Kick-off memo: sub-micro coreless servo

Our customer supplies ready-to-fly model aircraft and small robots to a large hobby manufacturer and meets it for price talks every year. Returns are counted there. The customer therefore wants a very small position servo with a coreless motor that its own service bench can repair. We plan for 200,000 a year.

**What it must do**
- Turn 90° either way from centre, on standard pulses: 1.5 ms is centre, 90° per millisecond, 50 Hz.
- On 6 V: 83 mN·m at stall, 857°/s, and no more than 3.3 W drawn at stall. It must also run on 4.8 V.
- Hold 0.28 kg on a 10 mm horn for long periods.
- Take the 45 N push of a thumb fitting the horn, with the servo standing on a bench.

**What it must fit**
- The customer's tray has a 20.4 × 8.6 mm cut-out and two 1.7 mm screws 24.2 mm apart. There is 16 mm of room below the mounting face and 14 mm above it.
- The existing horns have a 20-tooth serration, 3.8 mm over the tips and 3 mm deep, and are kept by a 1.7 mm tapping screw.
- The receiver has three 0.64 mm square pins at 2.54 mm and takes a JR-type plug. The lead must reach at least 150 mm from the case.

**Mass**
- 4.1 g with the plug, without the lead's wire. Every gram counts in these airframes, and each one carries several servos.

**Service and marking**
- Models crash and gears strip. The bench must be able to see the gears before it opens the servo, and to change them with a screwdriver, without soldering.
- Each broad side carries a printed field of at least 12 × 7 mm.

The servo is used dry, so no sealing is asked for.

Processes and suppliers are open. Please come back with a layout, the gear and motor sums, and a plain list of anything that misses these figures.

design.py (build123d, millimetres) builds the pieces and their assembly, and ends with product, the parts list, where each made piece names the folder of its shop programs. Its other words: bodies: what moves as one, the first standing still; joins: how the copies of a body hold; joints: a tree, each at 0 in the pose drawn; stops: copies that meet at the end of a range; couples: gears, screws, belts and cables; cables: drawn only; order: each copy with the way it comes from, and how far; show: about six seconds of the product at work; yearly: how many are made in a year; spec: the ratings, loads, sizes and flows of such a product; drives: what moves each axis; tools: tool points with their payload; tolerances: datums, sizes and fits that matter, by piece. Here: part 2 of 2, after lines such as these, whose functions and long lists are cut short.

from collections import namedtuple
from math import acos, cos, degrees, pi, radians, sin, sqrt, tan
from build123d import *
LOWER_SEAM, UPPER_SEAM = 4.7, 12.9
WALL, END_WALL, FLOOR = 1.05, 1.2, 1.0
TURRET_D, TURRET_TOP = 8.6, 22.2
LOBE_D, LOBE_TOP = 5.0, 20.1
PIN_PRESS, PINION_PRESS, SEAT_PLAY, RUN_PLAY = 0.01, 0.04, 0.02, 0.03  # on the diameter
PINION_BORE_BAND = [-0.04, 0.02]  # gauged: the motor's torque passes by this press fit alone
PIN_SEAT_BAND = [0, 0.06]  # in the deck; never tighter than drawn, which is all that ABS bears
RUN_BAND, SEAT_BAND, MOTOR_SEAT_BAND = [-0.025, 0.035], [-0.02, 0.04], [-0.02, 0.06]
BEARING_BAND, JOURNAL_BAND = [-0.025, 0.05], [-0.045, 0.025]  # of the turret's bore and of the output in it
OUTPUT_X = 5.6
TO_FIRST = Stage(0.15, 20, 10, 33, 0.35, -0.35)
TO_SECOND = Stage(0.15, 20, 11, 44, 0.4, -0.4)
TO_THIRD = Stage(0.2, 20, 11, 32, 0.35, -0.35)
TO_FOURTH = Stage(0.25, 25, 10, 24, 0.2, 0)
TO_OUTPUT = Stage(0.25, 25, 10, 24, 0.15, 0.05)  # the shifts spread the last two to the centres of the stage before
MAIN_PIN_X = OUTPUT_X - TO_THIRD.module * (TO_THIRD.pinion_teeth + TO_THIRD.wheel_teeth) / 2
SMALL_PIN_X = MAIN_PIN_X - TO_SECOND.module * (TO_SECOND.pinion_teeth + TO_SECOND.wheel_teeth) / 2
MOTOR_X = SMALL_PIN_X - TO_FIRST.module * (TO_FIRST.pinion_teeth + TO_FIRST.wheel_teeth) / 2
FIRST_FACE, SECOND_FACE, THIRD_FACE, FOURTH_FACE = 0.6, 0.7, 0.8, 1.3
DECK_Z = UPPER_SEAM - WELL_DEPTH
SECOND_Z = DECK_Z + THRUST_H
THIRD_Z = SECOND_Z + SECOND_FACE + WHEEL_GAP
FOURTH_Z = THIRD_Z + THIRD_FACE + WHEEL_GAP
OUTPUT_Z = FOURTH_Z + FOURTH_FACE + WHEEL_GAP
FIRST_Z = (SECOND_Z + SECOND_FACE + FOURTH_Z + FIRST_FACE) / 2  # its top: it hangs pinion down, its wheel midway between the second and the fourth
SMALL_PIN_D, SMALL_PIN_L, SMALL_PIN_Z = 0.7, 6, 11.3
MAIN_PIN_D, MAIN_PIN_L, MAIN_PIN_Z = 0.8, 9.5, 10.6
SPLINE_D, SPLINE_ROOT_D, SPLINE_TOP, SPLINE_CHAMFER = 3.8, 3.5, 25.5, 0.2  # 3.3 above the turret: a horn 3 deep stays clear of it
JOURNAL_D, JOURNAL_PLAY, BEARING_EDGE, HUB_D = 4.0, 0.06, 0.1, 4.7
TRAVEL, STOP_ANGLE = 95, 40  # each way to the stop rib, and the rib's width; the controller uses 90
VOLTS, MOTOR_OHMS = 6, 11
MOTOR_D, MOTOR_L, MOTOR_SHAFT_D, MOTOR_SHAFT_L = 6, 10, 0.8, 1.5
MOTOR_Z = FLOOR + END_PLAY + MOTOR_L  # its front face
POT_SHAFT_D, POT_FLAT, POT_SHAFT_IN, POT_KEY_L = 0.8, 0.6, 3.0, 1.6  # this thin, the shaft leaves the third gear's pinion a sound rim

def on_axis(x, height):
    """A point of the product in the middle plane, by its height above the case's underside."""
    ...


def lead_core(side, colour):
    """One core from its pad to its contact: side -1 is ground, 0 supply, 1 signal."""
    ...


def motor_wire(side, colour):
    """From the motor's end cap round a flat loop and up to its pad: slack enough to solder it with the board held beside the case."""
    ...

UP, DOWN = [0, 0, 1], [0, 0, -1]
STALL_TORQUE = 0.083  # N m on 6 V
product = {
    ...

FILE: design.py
    "joints": [
        {"name": "output", "type": "hinge", "on": "frame", "moves": "output", "at": on_axis(OUTPUT_X, TURRET_TOP), "axis": UP, "range": [-TRAVEL, TRAVEL]},
        {"name": "fourth gear", "type": "hinge", "on": "frame", "moves": "fourth gear", "at": on_axis(MAIN_PIN_X, FOURTH_Z), "axis": UP},
        # The third gear idles on the potentiometer's shaft; its angle is counted from the frame
        {"name": "third gear", "type": "hinge", "on": "frame", "moves": "third gear", "at": on_axis(OUTPUT_X, THIRD_Z), "axis": UP},
        {"name": "second gear", "type": "hinge", "on": "frame", "moves": "second gear", "at": on_axis(MAIN_PIN_X, SECOND_Z), "axis": UP},
        {"name": "first gear", "type": "hinge", "on": "frame", "moves": "first gear", "at": on_axis(SMALL_PIN_X, FIRST_Z), "axis": UP},
        {"name": "rotor", "type": "hinge", "on": "frame", "moves": "rotor", "at": on_axis(MOTOR_X, MOTOR_Z), "axis": UP},
    ],
    "stops": [{"joint": "output", "at": end, "between": ["Output gear-1", "Top cover-1"]} for end in (-TRAVEL, TRAVEL)],
    "couples": [
        {"follows": follows, "drive": drive, "ratio": -stage.wheel_teeth / stage.pinion_teeth, "between": [pinion, wheel]}
        for follows, drive, stage, pinion, wheel in (
            ("fourth gear", "output", TO_OUTPUT, "Fourth gear-1", "Output gear-1"),
            ("third gear", "fourth gear", TO_FOURTH, "Third gear-1", "Fourth gear-1"),
            ("second gear", "third gear", TO_THIRD, "Second gear-1", "Third gear-1"),
            ("first gear", "second gear", TO_SECOND, "First gear-1", "Second gear-1"),
            ("rotor", "first gear", TO_FIRST, "Motor pinion-1", "First gear-1"))
    ],
    # Through 221 : 1 at 59%, less bridge, lead and idle current: 0.073 N m and 810 deg/s on 4.8 V, 0.092 N m and 1020 deg/s on 6 V.
    "drives": [{"joint": "output", "by": ["Motor stator-1", "Motor rotor-1"], "rated": round(STALL_TORQUE / 3, 3), "peak": STALL_TORQUE, "speed": 857, "brake": False}],
    "tools": [{"on": "Output gear-1", "at": on_axis(OUTPUT_X, SPLINE_TOP), "payload_kg": 0.28}],
    # VIN   4.8 to 6 V, 0.53 A at stall: receiver, red and black cores, J1; feeds the H-bridge U2 and the regulator U3.
    # +3V3  3.3 V, 3 mA, from U3: controller U1, the bridge's logic and the potentiometer's track.
    # Motor: U2's outputs, pads M1, red and blue wires. Potentiometer: its own three legs, wiper to U1's converter.
    # Command: white core, J1, divider, U1. With no pulses U1 lets the bridge coast, and after three seconds of standing it falls back to a holding duty; there is no brake or stop button.
    "cables": [lead_core(-1, "black"), lead_core(0, "red"), lead_core(1, "white"), motor_wire(-1, "blue"), motor_wire(1, "red")],
    "order": [
        {"put": ["Middle case-1"]},
        {"put": ["Small pin-1", "Main pin-1"], "from": UP, "travel": 10},
        {"group": "motor", "steps": [
            {"put": ["Motor stator-1", "Motor rotor-1"]},
            {"put": ["Motor pinion-1"], "from": UP, "travel": 4}]},
        {"put": ["@motor"], "from": DOWN, "travel": 14},
        {"put": ["Potentiometer body-1", "Potentiometer shaft-1"], "from": DOWN, "travel": 20},
        # Lead and motor wires are soldered while the board is still outside; then it goes onto the legs, which are soldered from below.
        {"put": ["Plug housing-1", *(f"Socket contact-{k}" for k in (1, 2, 3))], "from": UP, "travel": 30},
        {"put": ["Control board-1"], "from": DOWN, "travel": 6},
        *({"put": [f"{name} gear-1"], "from": UP, "travel": 10} for name in ("Second", "First", "Third", "Fourth", "Output")),
        {"put": ["Top cover-1"], "from": UP, "travel": 15},
        {"put": ["Bottom cover-1"], "from": DOWN, "travel": 8},
        {"put": [f"Case screw-{k}" for k in (1, 2, 3, 4)], "from": DOWN, "travel": 18},
        {"put": ["Label-1"], "from": [0, -1, 0], "travel": 5},
        {"put": ["Label-2"], "from": [0, 1, 0], "travel": 5},
    ],
    "show": [
        {"move": {"output": 45}, "seconds": 0.8},
        {"move": {"output": -45}, "seconds": 1.2},
        {"move": {"output": 90}, "seconds": 1.4},
        {"move": {"output": -90}, "seconds": 1.8},
        {"move": {"output": 0}, "seconds": 1},
    ],
    "tolerances": {
        "Motor pinion": {"features": [{"at": [0, 0, MOTOR_SHAFT_L / 2], "size": PINION_BORE_BAND}]},
        "Middle case": {"features": [
            {"at": [MOTOR_X, 0, (MOTOR_Z - LOWER_SEAM) / 2], "size": MOTOR_SEAT_BAND},
            {"at": [SMALL_PIN_X, 0, (SMALL_PIN_Z + DECK_Z) / 2 - LOWER_SEAM], "size": PIN_SEAT_BAND},
            {"at": [MAIN_PIN_X, 0, (MAIN_PIN_Z + DECK_Z) / 2 - LOWER_SEAM], "size": PIN_SEAT_BAND},
            {"at": [OUTPUT_X + (POT_SHAFT_D + RUN_PLAY) / 2, 0, SECOND_Z - LOWER_SEAM], "size": RUN_BAND}]},
        "Top cover": {"features": [
            {"at": [MAIN_PIN_X, 0, LOBE_TOP - WALL / 2 - UPPER_SEAM], "size": SEAT_BAND},
            {"at": [OUTPUT_X, 0, TURRET_TOP - WALL / 2 - UPPER_SEAM], "size": BEARING_BAND}]},
        **{f"{name} gear": {"features": [{"at": [0, 0, face], "size": RUN_BAND}]}
           for name, face in (("First", FIRST_FACE), ("Second", SECOND_FACE), ("Third", THIRD_FACE), ("Fourth", FOURTH_FACE))},
        "Output gear": {"features": [
            {"at": [0, 0, POT_KEY_L / 2], "size": SEAT_BAND},
            {"at": [JOURNAL_D / 2, 0, TURRET_TOP - WALL / 2 - OUTPUT_Z], "size": JOURNAL_BAND}]},
    },
    "spec": {
        "grams": 4.1,
        "volts": VOLTS, "watts": round(VOLTS**2 / MOTOR_OHMS, 1),
        "loads": [
            {"joint": "output", "newton_metres": STALL_TORQUE},
            {"on": "Output gear-1", "newtons": 45, "way": DOWN, "at": on_axis(OUTPUT_X, SPLINE_TOP)},  # a thumb fits the horn
        ],
    },
}
